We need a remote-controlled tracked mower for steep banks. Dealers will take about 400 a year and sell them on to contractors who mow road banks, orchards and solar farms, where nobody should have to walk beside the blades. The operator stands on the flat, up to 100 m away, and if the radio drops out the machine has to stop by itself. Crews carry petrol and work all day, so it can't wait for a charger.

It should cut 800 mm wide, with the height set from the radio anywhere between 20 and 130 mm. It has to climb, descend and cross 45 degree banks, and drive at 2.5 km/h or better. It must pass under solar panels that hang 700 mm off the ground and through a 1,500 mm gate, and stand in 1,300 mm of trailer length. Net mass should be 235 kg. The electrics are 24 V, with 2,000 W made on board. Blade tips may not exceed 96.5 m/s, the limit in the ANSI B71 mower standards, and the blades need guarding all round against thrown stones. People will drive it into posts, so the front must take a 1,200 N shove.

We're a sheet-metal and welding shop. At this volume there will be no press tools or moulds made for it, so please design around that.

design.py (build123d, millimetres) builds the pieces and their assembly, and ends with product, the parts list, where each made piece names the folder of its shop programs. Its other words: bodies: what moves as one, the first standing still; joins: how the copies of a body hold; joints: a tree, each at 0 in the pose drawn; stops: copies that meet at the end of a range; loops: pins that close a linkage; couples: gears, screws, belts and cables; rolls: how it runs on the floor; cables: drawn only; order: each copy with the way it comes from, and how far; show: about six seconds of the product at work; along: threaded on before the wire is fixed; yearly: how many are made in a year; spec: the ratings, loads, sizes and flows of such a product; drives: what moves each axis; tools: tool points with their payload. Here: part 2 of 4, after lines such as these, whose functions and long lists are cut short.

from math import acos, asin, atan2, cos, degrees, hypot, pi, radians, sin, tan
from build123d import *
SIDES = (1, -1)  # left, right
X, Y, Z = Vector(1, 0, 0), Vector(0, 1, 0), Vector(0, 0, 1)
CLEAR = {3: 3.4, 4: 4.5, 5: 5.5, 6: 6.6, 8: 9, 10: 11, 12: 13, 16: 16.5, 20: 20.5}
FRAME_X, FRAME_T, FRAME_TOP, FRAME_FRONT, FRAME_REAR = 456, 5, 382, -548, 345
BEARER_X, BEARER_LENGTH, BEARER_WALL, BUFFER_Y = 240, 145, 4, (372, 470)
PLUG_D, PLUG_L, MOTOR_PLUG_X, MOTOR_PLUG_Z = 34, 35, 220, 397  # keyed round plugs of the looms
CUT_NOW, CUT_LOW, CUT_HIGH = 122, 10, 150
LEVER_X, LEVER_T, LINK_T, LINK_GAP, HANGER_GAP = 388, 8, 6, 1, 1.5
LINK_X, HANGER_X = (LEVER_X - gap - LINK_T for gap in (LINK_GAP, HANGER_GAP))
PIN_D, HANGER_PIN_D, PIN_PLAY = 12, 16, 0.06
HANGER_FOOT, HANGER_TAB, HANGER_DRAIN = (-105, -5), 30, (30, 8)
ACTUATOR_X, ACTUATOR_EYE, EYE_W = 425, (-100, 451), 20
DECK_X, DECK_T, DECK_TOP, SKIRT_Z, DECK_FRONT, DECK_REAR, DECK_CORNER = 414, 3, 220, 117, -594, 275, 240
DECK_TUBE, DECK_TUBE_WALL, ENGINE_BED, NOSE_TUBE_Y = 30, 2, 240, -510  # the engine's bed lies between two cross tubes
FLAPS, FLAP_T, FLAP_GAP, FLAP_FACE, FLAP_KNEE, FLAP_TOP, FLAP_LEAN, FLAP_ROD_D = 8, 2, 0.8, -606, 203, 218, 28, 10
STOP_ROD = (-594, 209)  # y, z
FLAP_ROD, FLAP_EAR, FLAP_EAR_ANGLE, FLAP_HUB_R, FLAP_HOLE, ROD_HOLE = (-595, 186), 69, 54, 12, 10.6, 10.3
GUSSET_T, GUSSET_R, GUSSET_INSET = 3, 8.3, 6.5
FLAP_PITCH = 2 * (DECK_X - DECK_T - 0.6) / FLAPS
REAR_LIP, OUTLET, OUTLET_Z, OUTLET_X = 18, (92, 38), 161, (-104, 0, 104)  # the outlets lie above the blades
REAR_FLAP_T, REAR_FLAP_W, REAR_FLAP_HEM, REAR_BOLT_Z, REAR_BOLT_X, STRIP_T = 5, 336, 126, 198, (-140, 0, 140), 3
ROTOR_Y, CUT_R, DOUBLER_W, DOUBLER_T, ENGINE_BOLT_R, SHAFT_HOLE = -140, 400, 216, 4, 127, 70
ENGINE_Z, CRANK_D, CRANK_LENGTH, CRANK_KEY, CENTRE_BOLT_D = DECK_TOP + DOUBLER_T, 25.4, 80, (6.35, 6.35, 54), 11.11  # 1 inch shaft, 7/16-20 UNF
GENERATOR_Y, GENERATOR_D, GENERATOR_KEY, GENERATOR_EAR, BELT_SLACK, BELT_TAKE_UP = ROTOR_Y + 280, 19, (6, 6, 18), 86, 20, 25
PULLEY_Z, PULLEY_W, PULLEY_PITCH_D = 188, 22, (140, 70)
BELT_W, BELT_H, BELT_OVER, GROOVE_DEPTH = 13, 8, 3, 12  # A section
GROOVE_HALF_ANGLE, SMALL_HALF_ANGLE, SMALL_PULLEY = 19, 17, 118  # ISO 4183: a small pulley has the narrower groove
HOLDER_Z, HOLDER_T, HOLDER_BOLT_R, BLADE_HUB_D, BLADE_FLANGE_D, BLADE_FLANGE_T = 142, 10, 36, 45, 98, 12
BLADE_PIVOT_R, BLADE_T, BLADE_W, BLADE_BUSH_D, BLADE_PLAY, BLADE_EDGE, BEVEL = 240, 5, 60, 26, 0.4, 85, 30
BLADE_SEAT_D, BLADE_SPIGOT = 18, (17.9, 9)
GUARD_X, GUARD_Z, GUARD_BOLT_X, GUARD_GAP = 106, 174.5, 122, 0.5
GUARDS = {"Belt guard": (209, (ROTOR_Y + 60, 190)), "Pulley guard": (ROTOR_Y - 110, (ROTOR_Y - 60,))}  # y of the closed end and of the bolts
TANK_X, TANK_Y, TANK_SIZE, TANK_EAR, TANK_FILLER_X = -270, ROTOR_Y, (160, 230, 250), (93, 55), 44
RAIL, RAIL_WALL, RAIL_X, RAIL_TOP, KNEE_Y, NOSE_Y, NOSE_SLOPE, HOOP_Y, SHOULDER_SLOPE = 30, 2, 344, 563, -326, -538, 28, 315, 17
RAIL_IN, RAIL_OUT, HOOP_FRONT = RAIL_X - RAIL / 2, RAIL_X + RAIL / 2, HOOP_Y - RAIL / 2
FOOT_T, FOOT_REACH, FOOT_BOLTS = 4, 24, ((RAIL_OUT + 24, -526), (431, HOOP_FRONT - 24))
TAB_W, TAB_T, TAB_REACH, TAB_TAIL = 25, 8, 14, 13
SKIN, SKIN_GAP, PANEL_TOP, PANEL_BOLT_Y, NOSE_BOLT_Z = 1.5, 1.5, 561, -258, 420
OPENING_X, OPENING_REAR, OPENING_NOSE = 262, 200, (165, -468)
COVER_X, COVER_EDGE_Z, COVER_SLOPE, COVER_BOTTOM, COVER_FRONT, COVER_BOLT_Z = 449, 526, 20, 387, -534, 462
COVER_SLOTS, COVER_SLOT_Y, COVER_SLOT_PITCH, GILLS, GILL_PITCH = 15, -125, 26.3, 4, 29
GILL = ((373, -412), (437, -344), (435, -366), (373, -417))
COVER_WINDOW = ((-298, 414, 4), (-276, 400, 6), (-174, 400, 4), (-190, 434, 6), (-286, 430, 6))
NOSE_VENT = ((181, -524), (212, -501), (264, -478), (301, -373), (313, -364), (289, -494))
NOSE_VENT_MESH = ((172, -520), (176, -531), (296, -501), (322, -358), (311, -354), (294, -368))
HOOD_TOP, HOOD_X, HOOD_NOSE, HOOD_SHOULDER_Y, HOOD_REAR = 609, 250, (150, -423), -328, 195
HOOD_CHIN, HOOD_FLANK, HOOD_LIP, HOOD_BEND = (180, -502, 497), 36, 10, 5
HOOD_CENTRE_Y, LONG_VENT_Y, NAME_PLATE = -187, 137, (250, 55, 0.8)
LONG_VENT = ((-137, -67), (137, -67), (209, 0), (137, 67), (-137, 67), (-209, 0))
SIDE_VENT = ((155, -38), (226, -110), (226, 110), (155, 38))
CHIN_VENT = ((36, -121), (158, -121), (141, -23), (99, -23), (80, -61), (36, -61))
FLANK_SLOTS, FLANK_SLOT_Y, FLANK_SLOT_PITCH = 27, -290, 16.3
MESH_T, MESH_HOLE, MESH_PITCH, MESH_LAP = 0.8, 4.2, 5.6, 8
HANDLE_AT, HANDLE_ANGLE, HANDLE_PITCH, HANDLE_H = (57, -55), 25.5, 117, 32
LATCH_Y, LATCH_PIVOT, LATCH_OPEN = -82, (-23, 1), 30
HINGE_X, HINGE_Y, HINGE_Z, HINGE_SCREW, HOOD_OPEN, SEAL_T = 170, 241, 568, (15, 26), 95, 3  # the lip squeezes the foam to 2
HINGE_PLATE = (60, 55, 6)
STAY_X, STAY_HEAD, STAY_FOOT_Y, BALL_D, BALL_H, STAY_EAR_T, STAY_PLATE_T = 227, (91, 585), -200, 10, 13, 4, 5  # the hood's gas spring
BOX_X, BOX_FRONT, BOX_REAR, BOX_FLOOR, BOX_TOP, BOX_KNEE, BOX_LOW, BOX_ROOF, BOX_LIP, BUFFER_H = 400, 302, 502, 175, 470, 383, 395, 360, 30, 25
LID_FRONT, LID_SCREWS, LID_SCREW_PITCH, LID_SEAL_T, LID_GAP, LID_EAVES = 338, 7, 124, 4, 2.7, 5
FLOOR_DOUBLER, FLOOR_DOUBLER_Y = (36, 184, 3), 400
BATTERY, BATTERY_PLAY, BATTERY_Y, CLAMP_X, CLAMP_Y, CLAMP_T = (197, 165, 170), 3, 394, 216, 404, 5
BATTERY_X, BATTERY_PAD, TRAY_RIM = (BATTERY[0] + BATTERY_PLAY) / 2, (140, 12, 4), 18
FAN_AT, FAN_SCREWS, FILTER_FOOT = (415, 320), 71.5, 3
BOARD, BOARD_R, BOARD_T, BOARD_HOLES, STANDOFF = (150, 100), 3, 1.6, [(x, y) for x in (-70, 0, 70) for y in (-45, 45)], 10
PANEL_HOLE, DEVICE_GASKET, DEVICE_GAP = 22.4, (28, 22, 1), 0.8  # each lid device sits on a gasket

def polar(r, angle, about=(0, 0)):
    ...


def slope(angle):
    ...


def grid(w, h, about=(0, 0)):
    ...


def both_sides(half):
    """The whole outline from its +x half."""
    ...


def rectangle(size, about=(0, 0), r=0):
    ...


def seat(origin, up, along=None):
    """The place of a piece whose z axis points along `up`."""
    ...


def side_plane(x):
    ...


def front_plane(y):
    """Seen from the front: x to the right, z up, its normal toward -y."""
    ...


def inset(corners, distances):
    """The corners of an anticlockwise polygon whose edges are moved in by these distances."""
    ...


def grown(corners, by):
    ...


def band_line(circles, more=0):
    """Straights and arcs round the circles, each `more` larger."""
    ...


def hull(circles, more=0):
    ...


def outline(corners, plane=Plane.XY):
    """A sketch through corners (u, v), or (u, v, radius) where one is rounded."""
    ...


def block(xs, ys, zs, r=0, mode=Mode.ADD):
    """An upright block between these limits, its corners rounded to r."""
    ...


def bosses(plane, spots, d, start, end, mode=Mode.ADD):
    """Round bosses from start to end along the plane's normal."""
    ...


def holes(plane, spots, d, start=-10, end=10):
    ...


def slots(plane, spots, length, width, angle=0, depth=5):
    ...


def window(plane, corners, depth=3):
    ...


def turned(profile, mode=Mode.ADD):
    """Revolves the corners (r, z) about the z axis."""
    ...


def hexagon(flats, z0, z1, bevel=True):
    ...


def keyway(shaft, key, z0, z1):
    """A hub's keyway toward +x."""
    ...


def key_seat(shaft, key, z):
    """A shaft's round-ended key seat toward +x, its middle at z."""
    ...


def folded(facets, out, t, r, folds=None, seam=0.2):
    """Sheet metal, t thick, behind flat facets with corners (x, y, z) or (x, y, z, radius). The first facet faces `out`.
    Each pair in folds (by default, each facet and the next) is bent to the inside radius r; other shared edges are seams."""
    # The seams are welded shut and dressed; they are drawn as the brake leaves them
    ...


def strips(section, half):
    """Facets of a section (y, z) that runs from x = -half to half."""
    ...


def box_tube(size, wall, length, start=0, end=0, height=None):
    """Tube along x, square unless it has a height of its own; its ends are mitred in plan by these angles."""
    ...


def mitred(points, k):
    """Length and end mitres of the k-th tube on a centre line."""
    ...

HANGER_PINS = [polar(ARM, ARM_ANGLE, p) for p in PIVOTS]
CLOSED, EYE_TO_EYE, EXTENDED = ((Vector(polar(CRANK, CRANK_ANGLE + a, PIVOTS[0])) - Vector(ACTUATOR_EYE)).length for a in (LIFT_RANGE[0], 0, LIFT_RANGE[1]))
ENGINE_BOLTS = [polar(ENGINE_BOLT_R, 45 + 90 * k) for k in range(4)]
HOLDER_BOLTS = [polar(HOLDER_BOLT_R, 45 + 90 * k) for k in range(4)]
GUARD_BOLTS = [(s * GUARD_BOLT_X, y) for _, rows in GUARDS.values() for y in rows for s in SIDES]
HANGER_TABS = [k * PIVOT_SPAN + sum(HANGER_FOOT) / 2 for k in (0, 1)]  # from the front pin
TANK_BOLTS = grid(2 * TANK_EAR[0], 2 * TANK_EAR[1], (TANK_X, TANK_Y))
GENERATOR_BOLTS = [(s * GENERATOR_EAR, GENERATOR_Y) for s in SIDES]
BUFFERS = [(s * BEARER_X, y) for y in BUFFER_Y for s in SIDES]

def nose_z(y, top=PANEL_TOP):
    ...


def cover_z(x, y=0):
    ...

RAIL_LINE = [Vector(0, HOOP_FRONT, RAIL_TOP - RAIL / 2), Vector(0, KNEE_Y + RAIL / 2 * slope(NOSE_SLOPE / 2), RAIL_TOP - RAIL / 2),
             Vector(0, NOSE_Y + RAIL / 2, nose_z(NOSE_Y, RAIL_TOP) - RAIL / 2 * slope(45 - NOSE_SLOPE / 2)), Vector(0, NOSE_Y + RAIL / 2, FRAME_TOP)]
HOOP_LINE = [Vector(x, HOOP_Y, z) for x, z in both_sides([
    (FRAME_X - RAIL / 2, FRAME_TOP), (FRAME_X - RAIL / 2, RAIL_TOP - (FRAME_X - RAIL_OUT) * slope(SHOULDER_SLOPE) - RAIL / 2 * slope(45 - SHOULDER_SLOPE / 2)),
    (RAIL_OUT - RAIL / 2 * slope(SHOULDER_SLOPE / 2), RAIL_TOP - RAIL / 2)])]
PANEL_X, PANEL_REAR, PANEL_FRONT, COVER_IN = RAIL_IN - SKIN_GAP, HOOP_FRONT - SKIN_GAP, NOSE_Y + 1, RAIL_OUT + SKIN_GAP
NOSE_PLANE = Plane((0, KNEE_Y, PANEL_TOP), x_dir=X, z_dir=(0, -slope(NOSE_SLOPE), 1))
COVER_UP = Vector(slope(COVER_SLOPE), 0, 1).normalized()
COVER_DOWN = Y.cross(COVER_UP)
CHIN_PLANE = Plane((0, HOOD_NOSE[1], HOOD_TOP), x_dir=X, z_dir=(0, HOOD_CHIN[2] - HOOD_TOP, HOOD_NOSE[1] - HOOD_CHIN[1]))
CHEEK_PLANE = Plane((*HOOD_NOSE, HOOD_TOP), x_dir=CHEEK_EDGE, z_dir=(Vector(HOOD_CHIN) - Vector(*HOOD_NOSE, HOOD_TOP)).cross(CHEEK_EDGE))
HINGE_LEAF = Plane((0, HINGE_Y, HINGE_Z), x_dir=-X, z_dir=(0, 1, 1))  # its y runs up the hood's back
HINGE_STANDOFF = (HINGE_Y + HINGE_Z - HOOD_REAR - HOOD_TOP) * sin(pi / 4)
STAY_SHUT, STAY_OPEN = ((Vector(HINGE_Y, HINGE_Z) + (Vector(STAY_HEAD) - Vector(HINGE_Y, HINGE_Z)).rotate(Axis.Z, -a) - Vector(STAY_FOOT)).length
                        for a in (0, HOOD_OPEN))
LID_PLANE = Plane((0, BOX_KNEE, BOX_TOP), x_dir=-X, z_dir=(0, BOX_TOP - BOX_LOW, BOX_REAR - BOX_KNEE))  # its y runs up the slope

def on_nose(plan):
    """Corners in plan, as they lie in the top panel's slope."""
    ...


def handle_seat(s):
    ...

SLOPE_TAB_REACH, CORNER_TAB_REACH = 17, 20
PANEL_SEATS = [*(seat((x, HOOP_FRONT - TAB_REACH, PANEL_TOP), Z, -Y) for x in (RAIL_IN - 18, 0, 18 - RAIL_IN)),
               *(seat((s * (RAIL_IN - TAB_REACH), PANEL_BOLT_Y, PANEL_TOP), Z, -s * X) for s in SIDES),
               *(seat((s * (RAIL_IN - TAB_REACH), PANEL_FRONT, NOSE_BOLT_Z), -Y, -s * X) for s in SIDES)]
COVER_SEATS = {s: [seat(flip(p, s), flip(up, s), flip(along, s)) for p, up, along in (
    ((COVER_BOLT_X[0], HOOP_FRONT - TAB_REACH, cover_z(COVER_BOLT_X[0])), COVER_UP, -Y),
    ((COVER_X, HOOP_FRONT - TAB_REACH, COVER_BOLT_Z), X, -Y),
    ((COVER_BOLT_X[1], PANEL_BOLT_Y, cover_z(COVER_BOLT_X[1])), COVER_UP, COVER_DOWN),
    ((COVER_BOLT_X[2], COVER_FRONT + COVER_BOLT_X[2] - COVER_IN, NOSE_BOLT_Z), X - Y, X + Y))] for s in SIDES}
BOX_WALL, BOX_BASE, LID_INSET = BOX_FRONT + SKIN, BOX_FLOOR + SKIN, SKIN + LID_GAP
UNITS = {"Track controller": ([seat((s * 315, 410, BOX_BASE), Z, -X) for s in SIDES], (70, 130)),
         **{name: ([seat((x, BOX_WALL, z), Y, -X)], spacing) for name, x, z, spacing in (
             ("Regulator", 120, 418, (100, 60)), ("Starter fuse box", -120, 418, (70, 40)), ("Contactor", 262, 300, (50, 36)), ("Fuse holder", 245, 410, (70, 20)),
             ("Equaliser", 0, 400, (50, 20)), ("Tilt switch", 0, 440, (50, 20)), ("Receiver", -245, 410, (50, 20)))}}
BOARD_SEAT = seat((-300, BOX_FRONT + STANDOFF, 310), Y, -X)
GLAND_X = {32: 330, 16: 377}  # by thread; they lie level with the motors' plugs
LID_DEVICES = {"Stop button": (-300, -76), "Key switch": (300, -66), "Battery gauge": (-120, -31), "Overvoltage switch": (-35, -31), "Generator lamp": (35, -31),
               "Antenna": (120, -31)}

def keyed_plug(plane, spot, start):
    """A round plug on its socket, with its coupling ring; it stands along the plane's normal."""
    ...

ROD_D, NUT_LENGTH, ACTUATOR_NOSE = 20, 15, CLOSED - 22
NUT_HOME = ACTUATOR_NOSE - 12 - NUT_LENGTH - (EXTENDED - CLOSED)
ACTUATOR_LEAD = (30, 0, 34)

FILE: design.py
def make_actuator():
    """Rear eye at the origin, rod toward +x, motor below the tube."""
    with BuildPart() as part:
        with BuildSketch(side_plane(50)):
            RectangleRounded(34, 34, 9)
        extrude(amount=ACTUATOR_NOSE - 50)
        extrude(side_plane(18) * hull([(0, 0, 20), (0, -41, 20)]), 36)  # gear case
        bosses(Plane.YZ, [(0, -41)], 38, 54, 185)
        bosses(Plane.YZ, [(0, -41)], 16, 185, 191)
        for x in (80, 125, 170):
            bosses(Plane.YZ, [(0, -41)], 39, x, x + 3)
        extrude(Plane.XZ * hull([(0, 0, 11), (20, 0, 11)]), EYE_W / 2, both=True)
        bosses(Plane.XY, [ACTUATOR_LEAD[:2]], 12, 15, ACTUATOR_LEAD[2])  # keyed plug
        bosses(Plane.XY, [ACTUATOR_LEAD[:2]], 15, 22, 28)
        holes(Plane.XZ, [(0, 0)], PIN_D + 0.1, -EYE_W, EYE_W)
        holes(Plane.YZ, [(0, 0)], ROD_D + 6, NUT_HOME, ACTUATOR_NOSE - 12)
        holes(Plane.YZ, [(0, 0)], ROD_D + 0.1, NUT_HOME, ACTUATOR_NOSE)
    return part.part


def make_actuator_rod():
    """Drawn fully in."""
    with BuildPart() as part:
        bosses(Plane.YZ, [(0, 0)], ROD_D, NUT_HOME, CLOSED + 12)
        bosses(Plane.YZ, [(0, 0)], ROD_D + 5.9, NUT_HOME, NUT_HOME + NUT_LENGTH)
        holes(Plane.XZ, [(CLOSED, 0)], PIN_D + 0.1, -EYE_W, EYE_W)
    return part.part


# ---------------------------------------------------------------- deck
def generator_slots(plane, spots, width):
    slots(plane, [(x, y + (BELT_TAKE_UP - BELT_SLACK) / 2) for x, y in spots], width + BELT_SLACK + BELT_TAKE_UP, width, 90)


def deck_blank():
    """Steel walls reach below the blades at the sides and all round the back."""
    front, corner, rear = (DECK_X, DECK_FRONT), (DECK_X, DECK_REAR - DECK_CORNER), (DECK_X - DECK_CORNER, DECK_REAR)
    with BuildPart() as part:
        wall = lambda a, b: [(*a, DECK_TOP), (*b, DECK_TOP), (*b, SKIRT_Z), (*a, SKIRT_Z)]
        walls = [[(s * x, y, z) for x, y, z in wall(a, b)] for a, b in ((front, corner), (corner, rear)) for s in SIDES]
        back = strips([(DECK_REAR, DECK_TOP), (DECK_REAR, SKIRT_Z), (DECK_REAR + REAR_LIP, SKIRT_Z)], rear[0])
        folded([[(*p, DECK_TOP) for p in both_sides([front, corner, rear])], *walls, *back], Z, DECK_T, DECK_T, [*((0, k) for k in range(1, 6)), (5, 6)])
        cheek = [(DECK_FRONT + 1, SKIRT_Z), (DECK_FRONT + 1, DECK_TOP - 2 * DECK_T), (DECK_FRONT - 6, DECK_TOP - 2 * DECK_T, 2), (FLAP_FACE - 1, FLAP_KNEE - 2, 4),
                 (FLAP_FACE - 1, SKIRT_Z, 5)]
        for x in (DECK_X - DECK_T, -DECK_X):  # the sides run on to the flaps' face
            extrude(outline(cheek, side_plane(x)), DECK_T, dir=X)
        top = Plane.XY.offset(DECK_TOP)
        holes(top, [(0, ROTOR_Y)], SHAFT_HOLE)
        holes(top, [(x, y + ROTOR_Y) for x, y in ENGINE_BOLTS], CLEAR[10])
        holes(top, TANK_BOLTS, CLEAR[8])
        holes(top, GUARD_BOLTS, CLINCH[6][0])
        generator_slots(top, GENERATOR_BOLTS, CLEAR[10])
        generator_slots(top, [(0, GENERATOR_Y)], 30)
        for x, y in both_sides([(HANGER_X + LINK_T / 2, HANGER_PINS[0][0] + tab) for tab in HANGER_TABS]):
            window(top, rectangle((LINK_T + 0.4, HANGER_TAB + 0.4), (x, y)), 5)
        holes(front_plane(DECK_REAR), [(x, REAR_BOLT_Z) for x in REAR_BOLT_X], CLEAR[6])
        for x in OUTLET_X:
            window(front_plane(DECK_REAR), rectangle(OUTLET, (x, OUTLET_Z), 8), 5)
    return part.part


ROD_HOLES = ((STOP_ROD, CLEAR[6]), (FLAP_ROD, ROD_HOLE))


def make_deck():
    with BuildPart() as part:
        add(deck_blank())
        for spot, d in ROD_HOLES:  # drilled after bending
            holes(Plane.YZ, [spot], d, -DECK_X, DECK_X)
    return part.part


def make_doubler():
    with BuildPart() as part:
        with BuildSketch():
            RectangleRounded(DOUBLER_W, ENGINE_BED, 6)
            Circle(SHAFT_HOLE / 2, mode=Mode.SUBTRACT)
        extrude(amount=DOUBLER_T)
        holes(Plane.XY, ENGINE_BOLTS, CLEAR[10])
    return part.part


DECK_TUBES = {"Deck tube": 2 * HANGER_X, "Nose tube": 2 * (DECK_X - 2 * DECK_T)}  # lengths


def make_deck_tube(name="Deck tube"):
    """Two of them carry the engine's bed from hanger to hanger."""
    with BuildPart() as part:
        box_tube(DECK_TUBE, DECK_TUBE_WALL, DECK_TUBES[name])
    return part.part


def make_nose_tube():
    """Under the deck's nose: it takes a knock on the flaps from the gussets to the side walls."""
    return make_deck_tube("Nose tube")


# A flap hangs plumb. Grass lifts it 63 degrees inward, over the blades, until its ears meet the deck; the stop rod keeps it from swinging out.
FLAP_RODS, FLAP_ROD_TAP = {"Stop rod": 2 * (DECK_X - DECK_T), "Flap rod": 2 * DECK_X}, 14  # lengths
FLAP_X = [(k - (FLAPS - 1) / 2) * FLAP_PITCH for k in range(FLAPS)]
GUSSET_X = [s * (k * FLAP_PITCH + GUSSET_INSET) for k in range(FLAPS // 2) for s in SIDES]


def make_flap_rod(name="Flap rod"):
    length = FLAP_RODS[name]
    with BuildPart() as part:
        bosses(Plane.XY, [(0, 0)], FLAP_ROD_D, 0, length)
        for end, way in ((0, 1), (length, -1)):
            holes(Plane.XY, [(0, 0)], 6, end, end + way * FLAP_ROD_TAP)
            holes(Plane.XY, [(0, 0)], 5, end, end + way * (FLAP_ROD_TAP + 3))
    return part.part


def make_stop_rod():
    return make_flap_rod("Stop rod")


def make_rod_gusset():
    """Carries the flap rod beside a flap's ear and backs the stop rod; its origin is on the flap rod's axis."""
    top, rear = DECK_TOP - DECK_T - FLAP_ROD[1], NOSE_TUBE_Y - DECK_TUBE / 2 - FLAP_ROD[0]
    stop = STOP_ROD[0] - FLAP_ROD[0], STOP_ROD[1] - FLAP_ROD[1]
    with BuildPart() as part:
        with BuildSketch(Plane.YZ):
            Polygon(polar(GUSSET_R, -80), (rear, top - DECK_TUBE + 2 * DECK_TUBE_WALL), (rear, top), (stop[0] + 2, top), stop, polar(GUSSET_R, 160), align=None)
            Circle(GUSSET_R)
        extrude(amount=GUSSET_T)
        holes(Plane.YZ, [(0, 0)], ROD_HOLE)
        holes(Plane.YZ, [stop], FLAP_ROD_D + 0.4)
    return part.part


def flap_blank():
    """The face with its sloping top, and two ears that stiffen it and balance it under the rod, which is the x axis."""
    half, face = (FLAP_PITCH - FLAP_GAP) / 2, FLAP_FACE - FLAP_ROD[0]
    hem, knee, top = (z - FLAP_ROD[1] for z in (SKIRT_Z, FLAP_KNEE, FLAP_TOP))
    brow = face + (top - knee) * slope(FLAP_LEAN), top
    ear = [(face, knee), (face, hem), (*polar(FLAP_EAR, FLAP_EAR_ANGLE / 3 - 90), 40), (*polar(FLAP_EAR, 2 * FLAP_EAR_ANGLE / 3 - 90), 40),
           (*polar(FLAP_EAR, FLAP_EAR_ANGLE - 90), 5), (FLAP_HUB_R, FLAP_HUB_R / 2, 8), (0, knee - 3, 8)]
    with BuildPart() as part:
        folded([*strips([(face, hem), (face, knee), brow], half), *([(s * half, *p) for p in ear] for s in SIDES)], -Y, FLAP_T, FLAP_T, [(0, 1), (0, 2), (0, 3)])
    return part.part


def make_flap():
    with BuildPart() as part:
        add(flap_blank())
        holes(Plane.YZ, [(0, 0)], FLAP_HOLE, -FLAP_PITCH, FLAP_PITCH)  # drilled after bending
    return part.part


REAR_FLAP_OUTLINE = both_sides([(REAR_FLAP_W / 2, REAR_FLAP_HEM - REAR_BOLT_Z, 5), (REAR_FLAP_W / 2, 15, 5)])


def make_rear_flap():
    """Covers the outlets from outside; the steel round them keeps it from folding in."""
    with BuildPart() as part:
        extrude(outline(REAR_FLAP_OUTLINE), REAR_FLAP_T)
        holes(Plane.XY, [(x, 0) for x in REAR_BOLT_X], CLEAR[6])
    return part.part


def make_clamp_strip():
    with BuildPart() as part:
        block((-REAR_FLAP_W / 2, REAR_FLAP_W / 2), (-12.5, 12.5), (0, STRIP_T), 3)
        holes(Plane.XY, [(x, 0) for x in REAR_BOLT_X], CLEAR[6])
    return part.part


def make_belt_guard(name="Belt guard"):
    """One of two trays under the belt that meet at the blade hub; either slides off with the rotor in place."""
    rim, (closed, rows) = DECK_TOP - DECK_T - SKIN, GUARDS[name]
    joint = ROTOR_Y + (GUARD_GAP if closed > ROTOR_Y else -GUARD_GAP)
    run = lambda a, b: [(a[0], joint, a[1]), (a[0], closed, a[1]), (b[0], closed, b[1]), (b[0], joint, b[1])]
    section = both_sides([(GUARD_BOLT_X + 14, rim), (GUARD_X, rim), (GUARD_X, GUARD_Z)])
    flange_l, wall_l, floor, wall_r, flange_r = (run(a, b) for a, b in zip(section, section[1:]))
    end = both_sides([(GUARD_X, closed, GUARD_Z), (GUARD_X, closed, rim)])
    with BuildPart() as part:
        folded([floor, wall_l, wall_r, flange_l, flange_r, end], -Z, SKIN, SKIN, [(0, 1), (0, 2), (1, 3), (2, 4), (0, 5)])
        holes(Plane.XY.offset(GUARD_Z), [(0, ROTOR_Y)], BLADE_HUB_D + 8)
        holes(Plane.XY.offset(rim), [(s * GUARD_BOLT_X, y) for y in rows for s in SIDES], CLEAR[6])
    return part.part


def make_pulley_guard():
    return make_belt_guard("Pulley guard")


def vee(depth, pitch_d=PULLEY_PITCH_D[0]):
    """Half the width of a pulley's groove, this far under the rim; all are equally wide at the pitch line."""
    at_pitch = BELT_W / 2 - BELT_OVER * slope(GROOVE_HALF_ANGLE)
    return at_pitch - (depth - BELT_OVER) * slope(GROOVE_HALF_ANGLE if pitch_d > SMALL_PULLEY else SMALL_HALF_ANGLE)


def make_pulley(pitch_d, bore, key):
    rim, mid, r = pitch_d / 2 + BELT_OVER, PULLEY_W / 2, bore / 2
    groove = [(rim - depth, mid + s * vee(depth, pitch_d)) for s, depth in ((-1, 0), (-1, GROOVE_DEPTH), (1, GROOVE_DEPTH), (1, 0))]
    with BuildPart() as part:
        turned([(r, 0.5), (r + 0.5, 0), (rim, 0), *groove, (rim, PULLEY_W), (r + 0.5, PULLEY_W), (r, PULLEY_W - 0.5)])
        keyway(bore, key, 0, PULLEY_W)
    return part.part


def make_engine_pulley():
    return make_pulley(PULLEY_PITCH_D[0], CRANK_D, CRANK_KEY)


def make_generator_pulley():
    return make_pulley(PULLEY_PITCH_D[1], GENERATOR_D, GENERATOR_KEY)


def make_belt():
    pulleys = [(0, y, d / 2 + BELT_OVER) for y, d in zip((ROTOR_Y, GENERATOR_Y), PULLEY_PITCH_D)]
    line = band_line(pulleys)
    with BuildPart() as part:
        across = Plane(line[0] @ 0, x_dir=Z.cross(line[0] % 0), z_dir=line[0] % 0)
        sweep(outline([(0, -vee(0)), (BELT_H, -vee(BELT_H)), (BELT_H, vee(BELT_H)), (0, vee(0))], across), Wire(line))
    return part.part


BLADE_HUB_LENGTH, BLADE_HUB_FILLET = PULLEY_Z - HOLDER_Z - HOLDER_T, 3


def make_blade_hub():
    r, sleeve, flange, top = CRANK_D / 2, BLADE_HUB_D / 2, BLADE_FLANGE_D / 2, BLADE_HUB_LENGTH
    with BuildPart() as part:
        turned([(r, 0.5), (r + 0.5, 0), (flange, 0), (flange, BLADE_FLANGE_T), (sleeve, BLADE_FLANGE_T, BLADE_HUB_FILLET), (sleeve, top), (r + 0.5, top),
                (r, top - 0.5)])
        keyway(CRANK_D, CRANK_KEY, 0, top)
        holes(Plane.XY, HOLDER_BOLTS, 10, 0, BLADE_FLANGE_T)
    return part.part


BLADE_PIVOTS = [(s * BLADE_PIVOT_R, 0) for s in SIDES]


def make_blade_holder():
    with BuildPart() as part:
        with BuildSketch():
            for pivot in BLADE_PIVOTS:
                add(hull([(0, 0, 50), (*pivot, 30)]))
        extrude(amount=HOLDER_T)
        holes(Plane.XY, [(0, 0)], CRANK_D + 0.3)
        holes(Plane.XY, HOLDER_BOLTS, CLEAR[10])
        holes(Plane.XY, BLADE_PIVOTS, BLADE_SEAT_D)
        seats = part.edges().filter_by(GeomType.CIRCLE).filter_by(lambda e: abs(e.radius - BLADE_SEAT_D / 2) < 0.01)
        chamfer(seats.group_by(Axis.Z)[0], 0.4)
    return part.part


BLADE_Z = HOLDER_Z - BLADE_PLAY - BLADE_T
BLADE_DROP, BLADE_TIP, BLADE_LAND = BLADE_Z - CUT_NOW, CUT_R - BLADE_PIVOT_R - 1, 0.4


def blade_blank():
    """Pivot at the origin, tip toward +y; cranked down so that the edges are lowest."""
    with BuildPart() as part:
        facets = strips([(-28, 0), (32, 0), (32 + BLADE_DROP / slope(30), -BLADE_DROP), (BLADE_TIP, -BLADE_DROP)], BLADE_W / 2)
        facets[0][:2] = [(*p, 22) for p in facets[0][:2]]
        folded(facets, -Z, BLADE_T, 2.5 * BLADE_T)
        holes(Plane.XY, [(0, 0)], BLADE_BUSH_D + 2 * BLADE_PLAY)
    return part.part


def make_blade():
    """Both edges are ground, so that it fits a rotor of either hand."""
    half, land = BLADE_W / 2, BLADE_LAND - BLADE_DROP
    with BuildPart() as part:
        add(blade_blank())
        for s in SIDES:
            bevel = [(s * half, land), (s * half, land + BLADE_T), (s * (half - BLADE_T / slope(BEVEL)), land + BLADE_T)]
            extrude(outline(bevel, front_plane(BLADE_TIP)), BLADE_EDGE, dir=-Y, mode=Mode.SUBTRACT)
    return part.part


BLADE_BUSH_LENGTH, BLADE_BUSH_BORE, BLADE_COLLAR_D, BLADE_COLLAR_T, BLADE_COLLAR_FILLET = BLADE_T + 2 * BLADE_PLAY, 12.3, 40, 4, 0.6


def make_blade_bush():
    """Its spigot in the holder takes the blade's pull, and the bolt only clamps it; the blade swings on it and lies on its collar."""
    bore, r, collar, end = BLADE_BUSH_BORE / 2, BLADE_BUSH_D / 2, BLADE_COLLAR_D / 2, BLADE_BUSH_LENGTH + BLADE_COLLAR_T
    spigot, tip = BLADE_SPIGOT[0] / 2, -BLADE_SPIGOT[1]
    with BuildPart() as part:
        turned([(bore, tip), (spigot - 0.5, tip), (spigot, tip + 0.5), (spigot, 0, BLADE_COLLAR_FILLET), (r, 0), (r, BLADE_BUSH_LENGTH, BLADE_COLLAR_FILLET),
                (collar, BLADE_BUSH_LENGTH), (collar, end), (bore, end)])
    return part.part


CRANK_SHOULDER = PULLEY_Z + PULLEY_W - ENGINE_Z
CRANK_KEY_Z = CRANK_SHOULDER - 2 - CRANK_KEY[2] / 2
STARTER, CARBURETTOR, ENGINE_PLUG = (-128, 92, 150), (-140, -80, 110), (-128, 122, 110)
MUFFLER, TAIL_PIPE = (135, 100), (135, 38)  # x, z


def make_engine():
    """Mounting face on z = 0, cylinder toward -y: sump, crankcase, barrel, head, starter, oil filter and muffler."""
    with BuildPart() as part:
        bosses(Plane.XY, [(0, 0)], 232, 0, 50)
        bosses(Plane.XY, ENGINE_BOLTS, 34, 0, 32)
        block((-118, 118), (-120, 122), (45, 170), 60)
        block((-48, 48), (-228, -100), (56, 150), 12)
        for k in range(8):  # cooling fins
            block((-68, 68), (-222 + 13 * k, -218 + 13 * k), (44, 162))
        block((-62, 62), (-250, -226), (48, 158), 6)
        extrude(outline([(-52, 58, 18), (52, 58, 18), (52, 146, 18), (-52, 146, 18)], front_plane(-250)), 22, dir=-Y)  # rocker cover
        bosses(Plane.XY, [STARTER[:2]], 68, 40, STARTER[2])
        bosses(Plane.YZ, [(40, 75)], 68, 100, 172)  # oil filter
        bosses(Plane.XY, [(112, 88)], 24, 45, 168)  # dipstick tube
        keyed_plug(Plane(ENGINE_PLUG, z_dir=Y), (0, 0), 0)
        bosses(Plane.XZ, [MUFFLER], 108, 75, 240)  # muffler in its slotted guard
        slots(side_plane(MUFFLER[0] + 54), [(-95 - 18 * k, MUFFLER[1]) for k in range(8)], 40, 7, 90, 6)
        bosses(Plane.YZ, [(-215, 100)], 32, 50, 120)
        bosses(Plane.XY, [(TAIL_PIPE[0], -215)], 30, TAIL_PIPE[1] - 16, 60)
        bosses(Plane.XZ, [TAIL_PIPE], 28, 215, 355)  # tail pipe; it ends at the chassis' open front, under the cross tube at every cutting height
        bosses(Plane.XZ, [TAIL_PIPE], 40, 260, 310)  # spark arrester
        holes(Plane.XZ, [TAIL_PIPE], 24, 232, 355)
        block((-160, -60), (-165, CARBURETTOR[1]), (85, 128), 8)
        holes(Plane.XY, ENGINE_BOLTS, 10, 0, 28)
        holes(Plane.XY, [(0, 0)], 35.1, 0, 170)
        holes(Plane.XY, [(0, 0)], 140, 59.9, 130.1)
    return part.part


def make_engine_shroud():
    """Blower housing with its grille, and the air cleaner."""
    with BuildPart() as part:
        plans = [Pos(0, 0, z) * hull([(0, 0, r), (-x, y, 38), (x, y, 38)]) for z, r, x, y in ((170, 160, 58, -194), (228, 160, 56, -192), (268, 140, 36, -135))]
        loft(plans, ruled=True)
        turned([(0, 260), (112, 260), (108, 288, 10), (40, 300), (0, 300)])
        block((-186, -92), (-232, -100), (128.5, 232), 24)
        with BuildSketch(Plane.XY.offset(284)):
            with PolarLocations(72, 24):
                Rectangle(48, 7)
        extrude(amount=20, mode=Mode.SUBTRACT)
        holes(Plane.XY, [(0, 0)], 200, 170, 285)
    return part.part


def make_crankshaft():
    r, end = CRANK_D / 2 - 0.01, -CRANK_LENGTH
    with BuildPart() as part:
        turned([(0, end), (r - 1, end), (r, end + 1), (r, CRANK_SHOULDER), (17.5, CRANK_SHOULDER), (17.5, 60), (62, 60), (62, 130), (17.5, 130), (17.5, 180),
                (95, 180), (95, 215), (0, 215)])
        key_seat(CRANK_D, CRANK_KEY, CRANK_KEY_Z)
        holes(Plane.XY, [(0, 0)], CENTRE_BOLT_D, end, end + 38)
    return part.part


GENERATOR_H, GENERATOR_SHOULDER = 140, PULLEY_Z + PULLEY_W - DECK_TOP
GENERATOR_END = GENERATOR_SHOULDER - PULLEY_W + 1


def make_generator():
    with BuildPart() as part:
        with BuildSketch():
            for s in SIDES:
                add(hull([(0, 0, 72), (s * GENERATOR_EAR, 0, 15)]))
        extrude(amount=12)
        turned([(0, 12), (68, 12), (68, GENERATOR_H, 8), (0, GENERATOR_H)])
        keyed_plug(Plane.XY, (0, 0), GENERATOR_H)
        with BuildSketch(Plane.XY.offset(GENERATOR_H - 4)):
            with PolarLocations(42, 16):
                Rectangle(28, 5)
        extrude(amount=5, mode=Mode.SUBTRACT)
        holes(Plane.XY, [(s * GENERATOR_EAR, 0) for s in SIDES], CLEAR[10], 0, 12)
        holes(Plane.XY, [(s * GENERATOR_EAR, 0) for s in SIDES], 16, 0, 2)  # room for the bolts' square necks
        holes(Plane.XY, [(0, 0)], 25.1, 0, 120)
        holes(Plane.XY, [(0, 0)], 81, 29.9, 100.1)
    return part.part


def make_generator_rotor():
    r, end = GENERATOR_D / 2 - 0.01, GENERATOR_END
    with BuildPart() as part:
        turned([(0, end), (r - 0.5, end), (r, end + 0.5), (r, GENERATOR_SHOULDER), (12.5, GENERATOR_SHOULDER), (12.5, 30), (40, 30), (40, 100), (12.5, 100),
                (12.5, 119), (0, 119)])
        key_seat(GENERATOR_D, GENERATOR_KEY, GENERATOR_SHOULDER - PULLEY_W / 2 + 0.5)
        holes(Plane.XY, [(0, 0)], 8, end, end + 22)
    return part.part


TANK_TAP = (TANK_SIZE[0] / 2 + 12, 0, 22)


def make_fuel_tank():
    (w, l, h), wall = TANK_SIZE, 3
    with BuildPart() as part:
        with Locations((0, 0, h / 2)):
            Box(w, l, h)
        fillet(part.edges(), 18)
        for x, y in grid(2 * TANK_EAR[0], 2 * TANK_EAR[1]):
            block((x * 0.6, x * 1.12), (y - 14, y + 14), (0, 10), 5)
        bosses(Plane.XY, [(TANK_FILLER_X, 0)], 50, h - 7, h + 30)  # the neck rises in the hood's opening
        bosses(Plane.XY, [(TANK_FILLER_X, 0)], 62, h + 28, h + 50)  # cap with its roll-over valve
        bosses(Plane.YZ, [TANK_TAP[1:]], 12, w / 2 - 2, TANK_TAP[0])
        block((wall - w / 2, w / 2 - wall), (wall - l / 2, l / 2 - wall), (7, h - 7), 22, Mode.SUBTRACT)
        holes(Plane.XY, grid(2 * TANK_EAR[0], 2 * TANK_EAR[1]), CLEAR[8], 0, 10)
    return part.part


# ---------------------------------------------------------------- green frame
RAIL_TUBES = {"Rail": (RAIL_LINE, 0), "Rail slope": (RAIL_LINE, 1), "Rail foot": (RAIL_LINE, 2), "Hoop leg": (HOOP_LINE, 0), "Hoop shoulder": (HOOP_LINE, 1),
              "Hoop bar": (HOOP_LINE, 2)}


def make_frame_tube(name):
    with BuildPart() as part:
        box_tube(RAIL, RAIL_WALL, *mitred(*RAIL_TUBES[name]))
    return part.part


def make_rail():
    return make_frame_tube("Rail")


def make_rail_slope():
    return make_frame_tube("Rail slope")


def make_rail_foot():
    return make_frame_tube("Rail foot")


def make_hoop_leg():
    return make_frame_tube("Hoop leg")


def make_hoop_shoulder():
    return make_frame_tube("Hoop shoulder")


def make_hoop_bar():
    return make_frame_tube("Hoop bar")


def make_foot_plate():
    with BuildPart() as part:
        extrude(outline([(-FOOT_REACH, -12), (13, -12, 3), (13, 12, 3), (-FOOT_REACH, 12)]), FOOT_T)
        holes(Plane.XY, [(0, 0)], CLEAR[8])
    return part.part


TABS = {"Tab": (TAB_REACH, 0), "Slope tab": (SLOPE_TAB_REACH, COVER_SLOPE), "Corner tab": (CORNER_TAB_REACH, 45)}  # hole to tube, bevel


def make_tab(name="Tab"):
    """Flat bar with an M8 hole; the cover lies on z = 0."""
    reach, bevel = TABS[name]
    with BuildPart() as part:
        extrude(outline([(-reach, 0), (TAB_T * slope(bevel) - reach, -TAB_T), (TAB_TAIL, -TAB_T), (TAB_TAIL, 0)], Plane.XZ), TAB_W / 2, both=True)
        holes(Plane.XY, [(0, 0)], 8)
    return part.part


def make_slope_tab():
    return make_tab("Slope tab")


def make_corner_tab():
    return make_tab("Corner tab")


# ---------------------------------------------------------------- covers
def hinge_screws(y):
    return [(s * HINGE_X + k * HINGE_SCREW[0], y) for s in SIDES for k in SIDES]

def make_hinge_plate():
    """Welded to the hoop bar under the top panel: it carries a hinge, whose screws are on its x axis."""
    (w, l, t), rear = HINGE_PLATE, HOOP_FRONT - HINGE_Y - HINGE_SCREW[1]
    with BuildPart() as part:
        extrude(outline(both_sides([(w / 2, rear - l, 5), (w / 2, rear)])), t, dir=-Z)
        holes(Plane.XY, both_sides([(HINGE_SCREW[0], 0)]), 5)
    return part.part


def make_top_panel():
    with BuildPart() as part:
        section = [(PANEL_REAR, PANEL_TOP), (KNEE_Y, PANEL_TOP), (PANEL_FRONT, nose_z(PANEL_FRONT)), (PANEL_FRONT, FRAME_TOP + 2)]
        folded(strips(section, PANEL_X), Z, SKIN, SKIN)
        top = Plane.XY.offset(PANEL_TOP)
        window(top, both_sides([(OPENING_X, KNEE_Y - 8), (OPENING_X, OPENING_REAR, 15)]), 8)
        window(NOSE_PLANE, both_sides([(*p, r) for p, r in zip(on_nose([OPENING_NOSE, (OPENING_X, KNEE_Y - 16), (OPENING_X, KNEE_Y)]), (15, 15, 0))]))
        for s in SIDES:
            window(NOSE_PLANE, [(s * x, y, 1) for x, y in on_nose(NOSE_VENT)])
        for place in PANEL_SEATS:
            holes(Plane(place), [(0, 0)], CLEAR[8], -3, 3)
        holes(top, hinge_screws(HINGE_Y + HINGE_SCREW[1]), CLEAR[5])
    return part.part


def make_side_cover(s=1):
    """Side wall with roof, sloping nose and corner wall folded from it; their two seams are welded."""
    corner_y = COVER_FRONT + COVER_X - COVER_IN
    up = lambda x, y: (x, y, cover_z(x, y))
    rear_out, knee_out, corner_out = up(COVER_X, PANEL_REAR), up(COVER_X, KNEE_Y), up(COVER_X, corner_y)
    knee_in, front_in, corner_foot = up(COVER_IN, KNEE_Y), up(COVER_IN, COVER_FRONT), (COVER_X, corner_y, COVER_BOTTOM)
    with BuildPart() as part:
        folded([[(COVER_X, PANEL_REAR, COVER_BOTTOM), rear_out, knee_out, corner_out, corner_foot],
                [rear_out, up(COVER_IN, PANEL_REAR), knee_in, knee_out],
                [knee_out, knee_in, front_in, corner_out],
                [corner_out, front_in, (COVER_IN, COVER_FRONT, COVER_BOTTOM), corner_foot]], X, SKIN, SKIN, [(0, 1), (0, 2), (0, 3)])
        roof = Plane(up(405, 0), x_dir=COVER_DOWN, z_dir=COVER_UP)
        slots(roof, [(0, COVER_SLOT_Y + k * COVER_SLOT_PITCH) for k in range(COVER_SLOTS)], 92, 8, 44, 3)
        nose = Plane(knee_out, x_dir=COVER_DOWN, z_dir=(slope(COVER_SLOPE), -slope(NOSE_SLOPE), 1))
        for k in range(GILLS):
            window(nose, [(*tuple(nose.to_local_coords(Vector(up(x, y - k * GILL_PITCH))))[:2], 1) for x, y in GILL], 2)
        window(side_plane(COVER_X), COVER_WINDOW)
        for place in COVER_SEATS[1]:
            holes(Plane(place), [(0, 0)], CLEAR[8], -3, 3)
        if s < 0:
            mirror(about=Plane.YZ, mode=Mode.REPLACE)
    return part.part


def make_side_cover_right():
    return make_side_cover(-1)


LATCH_CUTOUT = 26, 72


def make_hood():
    """A flat top with six facets folded down from it, each with a lip; the corner seams are welded."""
    low, n = HOOD_TOP - HOOD_FLANK, CHEEK_PLANE.z_dir
    top = both_sides([(*HOOD_NOSE, HOOD_TOP), (HOOD_X, HOOD_SHOULDER_Y, HOOD_TOP), (HOOD_X, HOOD_REAR, HOOD_TOP)])
    rim = both_sides([HOOD_CHIN, (HOOD_X + HOOD_FLANK, HOOD_SHOULDER_Y + HOOD_FLANK * (n.Z - n.X) / n.Y, low), (HOOD_X + HOOD_FLANK, HOOD_REAR + HOOD_FLANK, low)])
    lip = [(x, y, z - HOOD_LIP) for x, y, z in rim]
    ring = lambda a, b: [[a[k - 1], a[k], b[k], b[k - 1]] for k in range(6)]
    with BuildPart() as part:
        folded([top, *ring(top, rim), *ring(rim, lip)], Z, SKIN, HOOD_BEND, [*((0, k) for k in range(1, 7)), *((k, k + 6) for k in range(1, 7))])
        crown = Plane((0, HOOD_CENTRE_Y, HOOD_TOP))
        for s in SIDES:
            window(crown, [(x, y + s * LONG_VENT_Y, 3) for x, y in LONG_VENT])
            window(crown, [(s * x, y, 2) for x, y in SIDE_VENT])
            window(CHIN_PLANE, [(s * x, y, 3) for x, y in CHIN_VENT])
            flank = Plane((s * HOOD_X, 0, HOOD_TOP), x_dir=s * Y, z_dir=(s, 0, 1))
            slots(flank, [(s * (FLANK_SLOT_Y + k * FLANK_SLOT_PITCH), -27) for k in range(FLANK_SLOTS)], 34, 7, 90 - s * 24, 2)
            holes(Plane(handle_seat(s)), [(k * HANDLE_PITCH / 2, 0) for k in SIDES], CLEAR[6], -3, 3)
        window(CHIN_PLANE, both_sides([(LATCH_CUTOUT[0] / 2, LATCH_Y + k * LATCH_CUTOUT[1] / 2, 2) for k in (-1, 1)]))
        holes(HINGE_LEAF, hinge_screws(HINGE_SCREW[1]), CLEAR[5], -8, 0)
    return part.part


MESHES = {"Long mesh": (LONG_VENT, grown(LONG_VENT, MESH_LAP)), "Side mesh": (SIDE_VENT, grown(SIDE_VENT, MESH_LAP)),
          "Chin mesh": (CHIN_VENT, grown([CHIN_VENT[k] for k in (0, 1, 2, 3, 5)], MESH_LAP)),
          "Nose mesh": (on_nose(NOSE_VENT), on_nose(NOSE_VENT_MESH))}  # opening, blank


def mesh_rows(name):
    """Middles of the diamond holes that show in the opening, row by row."""
    opening, step, rows = MESHES[name][0], MESH_PITCH * sin(pi / 4), []
    edges = list(zip(opening, [*opening[1:], opening[0]]))
    for j in range(round(min(y for _, y in opening) / step), round(max(y for _, y in opening) / step) + 1):
        y = j * step
        cuts = sorted(a[0] + (b[0] - a[0]) * (y - a[1]) / (b[1] - a[1]) for a, b in edges if (a[1] <= y) != (b[1] <= y))
        for x0, x1 in zip(cuts[::2], cuts[1::2]):
            rows.append([(i * step, y) for i in range(round(x0 / step), round(x1 / step) + 1) if (i + j) % 2 == 0])
    return [row for row in rows if row]


def make_mesh(name):
    r = MESH_HOLE * sin(pi / 4)
    diamonds = [Wire.make_polygon([(x + r, y), (x, y + r), (x - r, y), (x, y - r)]) for row in mesh_rows(name) for x, y in row]
    with BuildPart() as part:
        add(Solid.extrude(Face(Wire.make_polygon(MESHES[name][1]), diamonds), Z * MESH_T), clean=False)
    return part.part


def make_long_mesh():
    return make_mesh("Long mesh")


def make_side_mesh():
    return make_mesh("Side mesh")


def make_chin_mesh():
    return make_mesh("Chin mesh")


def make_nose_mesh():
    return make_mesh("Nose mesh")


def make_name_plate():
    with BuildPart() as part:
        with BuildSketch():
            RectangleRounded(*NAME_PLATE[:2], 4)
        extrude(amount=NAME_PLATE[2])
    return part.part


SEAL_OUTLINE = [(HOOD_SHOULDER_Y + 8, -4, 2), (HOOD_REAR + 30, -4, 2), (HOOD_REAR + 30, 4, 2), (HOOD_SHOULDER_Y + 8, 4, 2)]


def make_hood_seal():
    with BuildPart() as part:
        extrude(outline(SEAL_OUTLINE), SEAL_T)
    return part.part


HANDLE_SEAT = HANDLE_H - 8


def make_handle():
    """A flat grip between two square posts, each with a pocket for its screw."""
    feet, post = [(k * HANDLE_PITCH / 2, 0) for k in SIDES], 22
    with BuildPart() as part:
        for x, _ in feet:
            block((x - post / 2, x + post / 2), (-post / 2, post / 2), (0, HANDLE_H), 4)
        fillet(part.edges().group_by(Axis.Z)[-1], 1)
        block((-HANDLE_PITCH / 2, HANDLE_PITCH / 2), (-10, 10), (HANDLE_H - 11, HANDLE_H - 1))
        for x, _ in feet:
            block((x - 8, x + 8), (-8, 8), (HANDLE_SEAT, HANDLE_H), 3, Mode.SUBTRACT)
        holes(Plane.XY, feet, CLEAR[6], 0, HANDLE_H)
    return part.part


LATCH_SEAT, LATCH_H, LATCH_SEAM = CHIN_PLANE.location * Pos(0, LATCH_Y), 4.5, -18
LATCH_AXIS = (LATCH_SEAT * Pos(0, *LATCH_PIVOT)).position


def make_latch():
    """Frame of the flush lever latch, with a fork for the lever's tongue; it snaps into the cut-out."""
    w, l = LATCH_CUTOUT[0] / 2 - 0.1, LATCH_CUTOUT[1] / 2 - 0.1
    with BuildPart() as part:
        block((-17, 17), (-40, 40), (0, 1.5), 4)
        extrude(outline(both_sides([(17, -40, 4), (17, LATCH_SEAM - 0.3)])), LATCH_H)
        block((-w, w), (-l, l), (-14, 0), 2)
        for s in SIDES:
            extrude(outline([(s * (w - 1), -SKIN), (s * (w + 0.7), -SKIN), (s * w, -7), (s * (w - 1), -7)], Plane.XZ), 20, both=True)
        block((-7, 7), (-33, l - 2), (-14, LATCH_H), mode=Mode.SUBTRACT)
        extrude(Plane.YZ * Pos(*LATCH_PIVOT) * Rot(0, 0, LATCH_OPEN) * outline([(4, -13), (7, -13), (7, -9), (4, -9)]), 8, both=True)  # stops the pawl's arm
        holes(Plane.YZ, [LATCH_PIVOT], 3.2, -11.2, 11.2)
    return part.part


def make_latch_lever():
    """Lever with its pawl, which hooks under the edge of the top panel's opening."""
    edge = NOSE_PLANE.from_local_coords((0, on_nose([OPENING_NOSE])[0][1], -SKIN - 0.1))
    chin = Plane(LATCH_SEAT)
    pawl = [tuple(chin.to_local_coords(edge + NOSE_PLANE.y_dir * a + NOSE_PLANE.z_dir * b))[1:] for a, b in ((2, 0), (-8, 0), (-8, -2), (0, -7), (8, -7), (8, 3))]
    y, z = LATCH_PIVOT
    with BuildPart() as part:
        extrude(outline(both_sides([(6.8, y), (6.8, LATCH_SEAM + 0.3), (17, LATCH_SEAM + 0.3), (17, 40, 4)]), Plane.XY.offset(1.5)), LATCH_H - 1.5, dir=Z)
        block((-7.5, 7.5), (-12, 3), (LATCH_H - 1, LATCH_H), 2, Mode.SUBTRACT)
        block((-6.7, 6.7), (-11.2, 2.2), (LATCH_H - 1, LATCH_H + 0.3), 1.5)  # push button
        bosses(Plane.YZ, [LATCH_PIVOT], 6.8, -6.8, 6.8)
        bosses(Plane.YZ, [LATCH_PIVOT], 3, -11, 11)
        extrude(outline([(y - 3, z), (y - 3, z - 15), *pawl, (y + 4, z - 18), (y + 4, z + 1)], Plane.YZ), 4, both=True)
    return part.part


LEAF_T = 3


def make_hinge():
    """Fixed half of the hinge, about the x axis, with its pin."""
    base = PANEL_TOP - HINGE_Z
    with BuildPart() as part:
        block((-25, 25), (7, 36), (base, base + LEAF_T), 3)
        for s in SIDES:
            bosses(Plane.YZ, [(0, 0)], 12, s * 10.2, s * 25)
            block((s * 10.2, s * 25), (0, 12), (base, base + 4))
        bosses(Plane.YZ, [(0, 0)], 5, -12, 12)
        holes(Plane.XY, [(s * HINGE_SCREW[0], HINGE_SCREW[1]) for s in SIDES], CLEAR[5])
    return part.part


def make_hinge_leaf():
    plane = Plane((0, 0, 0), x_dir=HINGE_LEAF.x_dir, z_dir=HINGE_LEAF.z_dir).offset(-HINGE_STANDOFF)
    with BuildPart() as part:
        extrude(outline(both_sides([(10, 0), (10, 10), (25, 10), (25, 36, 3)]), plane), LEAF_T, dir=plane.z_dir)
        bosses(Plane.YZ, [(0, 0)], 12, -10, 10)
        holes(Plane.YZ, [(0, 0)], 5.1)
        holes(plane, [(s * HINGE_SCREW[0], HINGE_SCREW[1]) for s in SIDES], CLEAR[5])
    return part.part


def make_stay_ear():
    """Welded under the hood, beside its fold; its origin is the middle of the stud's hole."""
    top = HOOD_TOP - SKIN - STAY_HEAD[1]
    with BuildPart() as part:
        extrude(outline(both_sides([(8, -13, 10), (60, top - 5, 2), (60, top)]), Plane.YZ), STAY_EAR_T, dir=X)
        holes(Plane.YZ, [(0, 0)], 8.3)
    return part.part


def make_stay_plate():
    """Welded under the left rail; its origin is the middle of the stud's hole."""
    inner, outer = RAIL_IN - STAY_X, RAIL_OUT - STAY_X - 7
    with BuildPart() as part:
        extrude(outline([(-14, -14, 10), (inner, -45), (outer, -45, 2), (outer, 45, 2), (inner, 45), (-14, 14, 10)]), STAY_PLATE_T, dir=Z)
        holes(Plane.XY, [(0, 0)], 8.3)
    return part.part


STAY_TUBE, STUD_THREAD = STAY_SHUT - 30, 16
PISTON = STAY_TUBE - 20 - (STAY_OPEN - STAY_SHUT)  # from the upper ball, with the hood shut


def ball_socket():
    bosses(Plane.XY, [(0, 0)], 16, -2, 8)
    bosses(Plane.YZ, [(0, 0)], 8, 6, 16)
    Sphere(BALL_D / 2 + 0.05, mode=Mode.SUBTRACT)


def make_gas_spring():
    with BuildPart() as part:
        ball_socket()
        bosses(Plane.YZ, [(0, 0)], 18, 14, STAY_TUBE)
        holes(Plane.YZ, [(0, 0)], 15, PISTON, STAY_TUBE - 12)
        holes(Plane.YZ, [(0, 0)], 8.1, PISTON, STAY_TUBE)
    return part.part


def make_gas_spring_rod():
    end = STAY_SHUT - PISTON
    with BuildPart() as part:
        ball_socket()
        bosses(Plane.YZ, [(0, 0)], 8, 14, end)
        bosses(Plane.YZ, [(0, 0)], 14.9, end - 8, end)
    return part.part


def make_ball_stud():
    with BuildPart() as part:
        hexagon(13, 0, 3, bevel=False)
        bosses(Plane.XY, [(0, 0)], 6, 3, BALL_H)
        with Locations((0, 0, BALL_H)):
            Sphere(BALL_D / 2)
        shank(8, STUD_THREAD)
    return part.part


# ---------------------------------------------------------------- rear box
CLINCH, STANDOFF_HOLE, UNIT_FOOT = {4: (5.4, 7.9, 2), 6: (8.7, 11, 4)}, 4.2, 4  # clinch nuts: hole, outside, height
LID_SCREW_X = [(k - (LID_SCREWS - 1) / 2) * LID_SCREW_PITCH for k in range(LID_SCREWS)]
LID_ROWS = [seat((0, LID_FRONT + 12, BOX_TOP), Z), seat((0, BOX_REAR, BOX_FLOOR + BOX_LIP - 10), Y)]
LID_SEATS = [row * Pos(x, 0, 0) for row in LID_ROWS for x in LID_SCREW_X]
CLAMP_RODS = [(s * CLAMP_X, CLAMP_Y) for s in SIDES]


def make_box():
    """Roof, front wall, floor and rear lip in one."""
    roof, lip = BOX_TOP - LID_INSET, BOX_REAR - LID_INSET
    with BuildPart() as part:
        folded(strips([(BOX_FRONT, BOX_FLOOR), (BOX_FRONT, roof), (BOX_ROOF, roof)],
                      BOX_X - SKIN) + strips([(BOX_FRONT, BOX_FLOOR), (lip, BOX_FLOOR), (lip, BOX_FLOOR + BOX_LIP)], BOX_X - SKIN),
               -Y, SKIN, SKIN, [(0, 1), (0, 2), (2, 3)])
        holes(Plane.XY.offset(BOX_FLOOR), BUFFERS + CLAMP_RODS, CLEAR[8])
        holes(Plane.XY.offset(BOX_FLOOR), grid(2 * BOX_X - 40, BOX_REAR - BOX_FRONT - 34, (0, (BOX_FRONT + BOX_REAR) / 2)), 6)  # drains
        for seats, spacing in UNITS.values():
            for place in seats:
                holes(Plane(place), grid(*spacing), CLINCH[4][0], -3, 3)
        for name in ("Regulator", "Starter fuse box"):  # their sockets face out through the wall
            holes(Plane(UNITS[name][0][0]), [(0, 0)], PLUG_D + 1, -3, 3)
        holes(Plane(BOARD_SEAT), BOARD_HOLES, STANDOFF_HOLE, -STANDOFF, 0)
        for d, x in GLAND_X.items():
            holes(front_plane(BOX_FRONT), both_sides([(x, MOTOR_PLUG_Z)]), d + 0.4)
        for place in LID_SEATS:
            holes(Plane(place), [(0, 0)], CLINCH[6][0], -LID_INSET - 2 * SKIN, 0)
    return part.part


def box_profile(under_lid):
    """The box's cross-section, this far inside the lid's outer face."""
    corners = [(BOX_FRONT, BOX_FLOOR), (BOX_REAR, BOX_FLOOR), (BOX_REAR, BOX_LOW), (BOX_KNEE, BOX_TOP), (BOX_FRONT, BOX_TOP)]
    return outline([(*p, 3) for p in inset(corners, [0, under_lid, under_lid, under_lid, 0])], Plane.YZ)


def make_box_end():
    """With a grille behind the filter cover; the fan blows in at one end."""
    with BuildPart() as part:
        extrude(box_profile(LID_INSET), SKIN)
        for k in range(-4, 5):
            slots(Plane.YZ, [(FAN_AT[0], FAN_AT[1] + 8 * k)], round(2 * (38 ** 2 - (8 * k) ** 2) ** 0.5) - 4, 5)
        holes(Plane.YZ, grid(FAN_SCREWS, FAN_SCREWS, FAN_AT), CLEAR[4])
    return part.part


def make_floor_doubler():
    """Stitch-welded on the box's floor, from the front wall to the rear lip: it spreads the load of two buffers."""
    with BuildPart() as part:
        extrude(outline(rectangle(FLOOR_DOUBLER[:2], r=5)), FLOOR_DOUBLER[2])
        holes(Plane.XY, [(0, y - FLOOR_DOUBLER_Y) for y in BUFFER_Y], CLEAR[8])
    return part.part


def make_edge_seal():
    """Pushed over the edge of the box's end, between the two lid seals; the lid squeezes its bead."""
    with BuildPart() as part:
        extrude(Pos(-LID_SEAL_T, 0, 0) * (box_profile(LID_INSET - LID_SEAL_T) - box_profile(LID_INSET + 7)), SKIN + 2 * LID_SEAL_T)
        extrude(box_profile(LID_INSET), SKIN, mode=Mode.SUBTRACT)
        block((-10, 10), (BOX_ROOF, BOX_REAR), (BOX_FLOOR + BOX_LIP, BOX_TOP), mode=Mode.INTERSECT)
    return part.part


def make_filter_cover():
    """Louvres that shed water toward -y, with a filter mat behind them."""
    with BuildPart() as part:
        block((-48, 48), (-48, 48), (0, 14), 6)
        block((-30, 30), (-38, 38), (0, 7), mode=Mode.SUBTRACT)
        for y in range(-28, 36, 9):
            extrude(outline([(y, 7), (y + 4, 7), (y - 3, 14), (y - 7, 14)], Plane.YZ), 29, both=True, mode=Mode.SUBTRACT)
        holes(Plane.XY, grid(FAN_SCREWS, FAN_SCREWS), CLEAR[4], 0, FILTER_FOOT)
        holes(Plane.XY, grid(FAN_SCREWS, FAN_SCREWS), 9, FILTER_FOOT, 14)
    return part.part


def make_box_lid():
    with BuildPart() as part:
        folded(strips([(LID_FRONT, BOX_TOP), (BOX_KNEE, BOX_TOP), (BOX_REAR, BOX_LOW), (BOX_REAR, BOX_FLOOR + 2)], BOX_X + LID_EAVES), Z, SKIN, SKIN)
        holes(LID_PLANE, LID_DEVICES.values(), PANEL_HOLE, -3, 3)
        for place in LID_SEATS:
            holes(Plane(place), [(0, 0)], CLEAR[6], -3, 3)
    return part.part


LID_SEAL_OUTLINE, LID_SEAL_HOLES = both_sides([(BOX_X, -10, 2), (BOX_X, 10, 2)]), [(x, 0) for x in LID_SCREW_X]


def make_lid_seal():
    """Soft closed-cell EPDM foam; the lid's screws are run in until it is squeezed by a third."""
    with BuildPart() as part:
        extrude(outline(LID_SEAL_OUTLINE), LID_SEAL_T)
        holes(Plane.XY, LID_SEAL_HOLES, CLEAR[6])
    return part.part


def make_battery_clamp():
    with BuildPart() as part:
        block((-CLAMP_X - 13, CLAMP_X + 13), (-14, 14), (0, CLAMP_T), 4)
        holes(Plane.XY, [(s * CLAMP_X, 0) for s in SIDES], CLEAR[8])
    return part.part


def make_battery_tray():
    w, l, rim = BATTERY_X + BATTERY[0] / 2 + SKIN + BATTERY_PLAY, BATTERY[1] / 2 + SKIN + BATTERY_PLAY, TRAY_RIM
    floor = [(x, y, 0) for x, y in both_sides([(w, -l), (w, l)])]
    with BuildPart() as part:
        folded([floor, *([a, b, (*b[:2], rim), (*a[:2], rim)] for a, b in zip(floor, floor[1:] + floor[:1]))], -Z, SKIN, SKIN, [(0, k) for k in range(1, 5)])
    return part.part


PAD_OUTLINE = rectangle(BATTERY_PAD[:2], r=2)


def make_battery_pad():
    """Foam that takes up the batteries' tolerance in the tray."""
    with BuildPart() as part:
        extrude(outline(PAD_OUTLINE), BATTERY_PAD[2])
    return part.part


POST_H, POSTS = 12, [(s * 75, -35) for s in SIDES]


def make_battery():
    w, l, h = BATTERY
    with BuildPart() as part:
        block((-w / 2, w / 2), (-l / 2, l / 2), (0, h), 5)
        chamfer(part.faces().sort_by(Axis.Z)[0].edges(), 2)
        bosses(Plane.XY, POSTS, 16, h, h + POST_H)
    return part.part


def make_buffer():
    """Rubber mount with an M8 stud at each end."""
    with BuildPart() as part:
        bosses(Plane.XY, [(0, 0)], 30, 0, BUFFER_H)
        bosses(Plane.XY, [(0, 0)], 8, -16, BUFFER_H + 16)
    return part.part


def unit_case(name, height, fins=0):
    """The case of a bought electrical unit, with a hole for an M4 screw in each corner of its foot."""
    w, l = (size / 2 + 7 for size in UNITS[name][1])
    block((-w, w), (-l, l), (0, height), 3)
    for k in range(fins):
        x = (k + 0.5) * 2 * w / fins - w
        block((x - 2, x + 2), (20 - l, l - 38), (height - 10, height), mode=Mode.SUBTRACT)
    holes(Plane.XY, grid(*UNITS[name][1]), CLEAR[4], 0, UNIT_FOOT)
    holes(Plane.XY, grid(*UNITS[name][1]), 9, UNIT_FOOT, height)


def make_track_controller():
    with BuildPart() as part:
        unit_case("Track controller", 48, 9)
        bosses(Plane.XY, [(x, -60) for x in (-18, 18)], 14, 48, 58)  # supply studs under rubber boots
        block((-30, 30), (12, 38), (38, 62), 4)  # keyed plug of the motor's phases, Hall sensors and brake
        block((-6, 6), (48, 60), (48, 58), 2)  # signal plug
    return part.part


def wall_socket():
    """A unit's sealed socket in the box's wall, with the loom's plug on it."""
    keyed_plug(Plane.XY.reverse(), (0, 0), 0)


def make_regulator():
    with BuildPart() as part:
        unit_case("Regulator", 36, 12)
        wall_socket()
        bosses(Plane.XY, [(x, -27) for x in (10, 34)], 14, 36, 44)
        block((-24, 24), (8, 20), (36, 44), 2)  # plugs of the current sense lead, lamp and reset switch
    return part.part


def make_starter_fuse_box():
    with BuildPart() as part:
        unit_case("Starter fuse box", 24)
        wall_socket()
        bosses(Plane.XY, [(s * 24, -4) for s in SIDES], 11, 24, 34)
        block((-14, 14), (-18, 18), (24, 32), 2)  # cover, with the plugs of the board's and the equaliser's leads
    return part.part
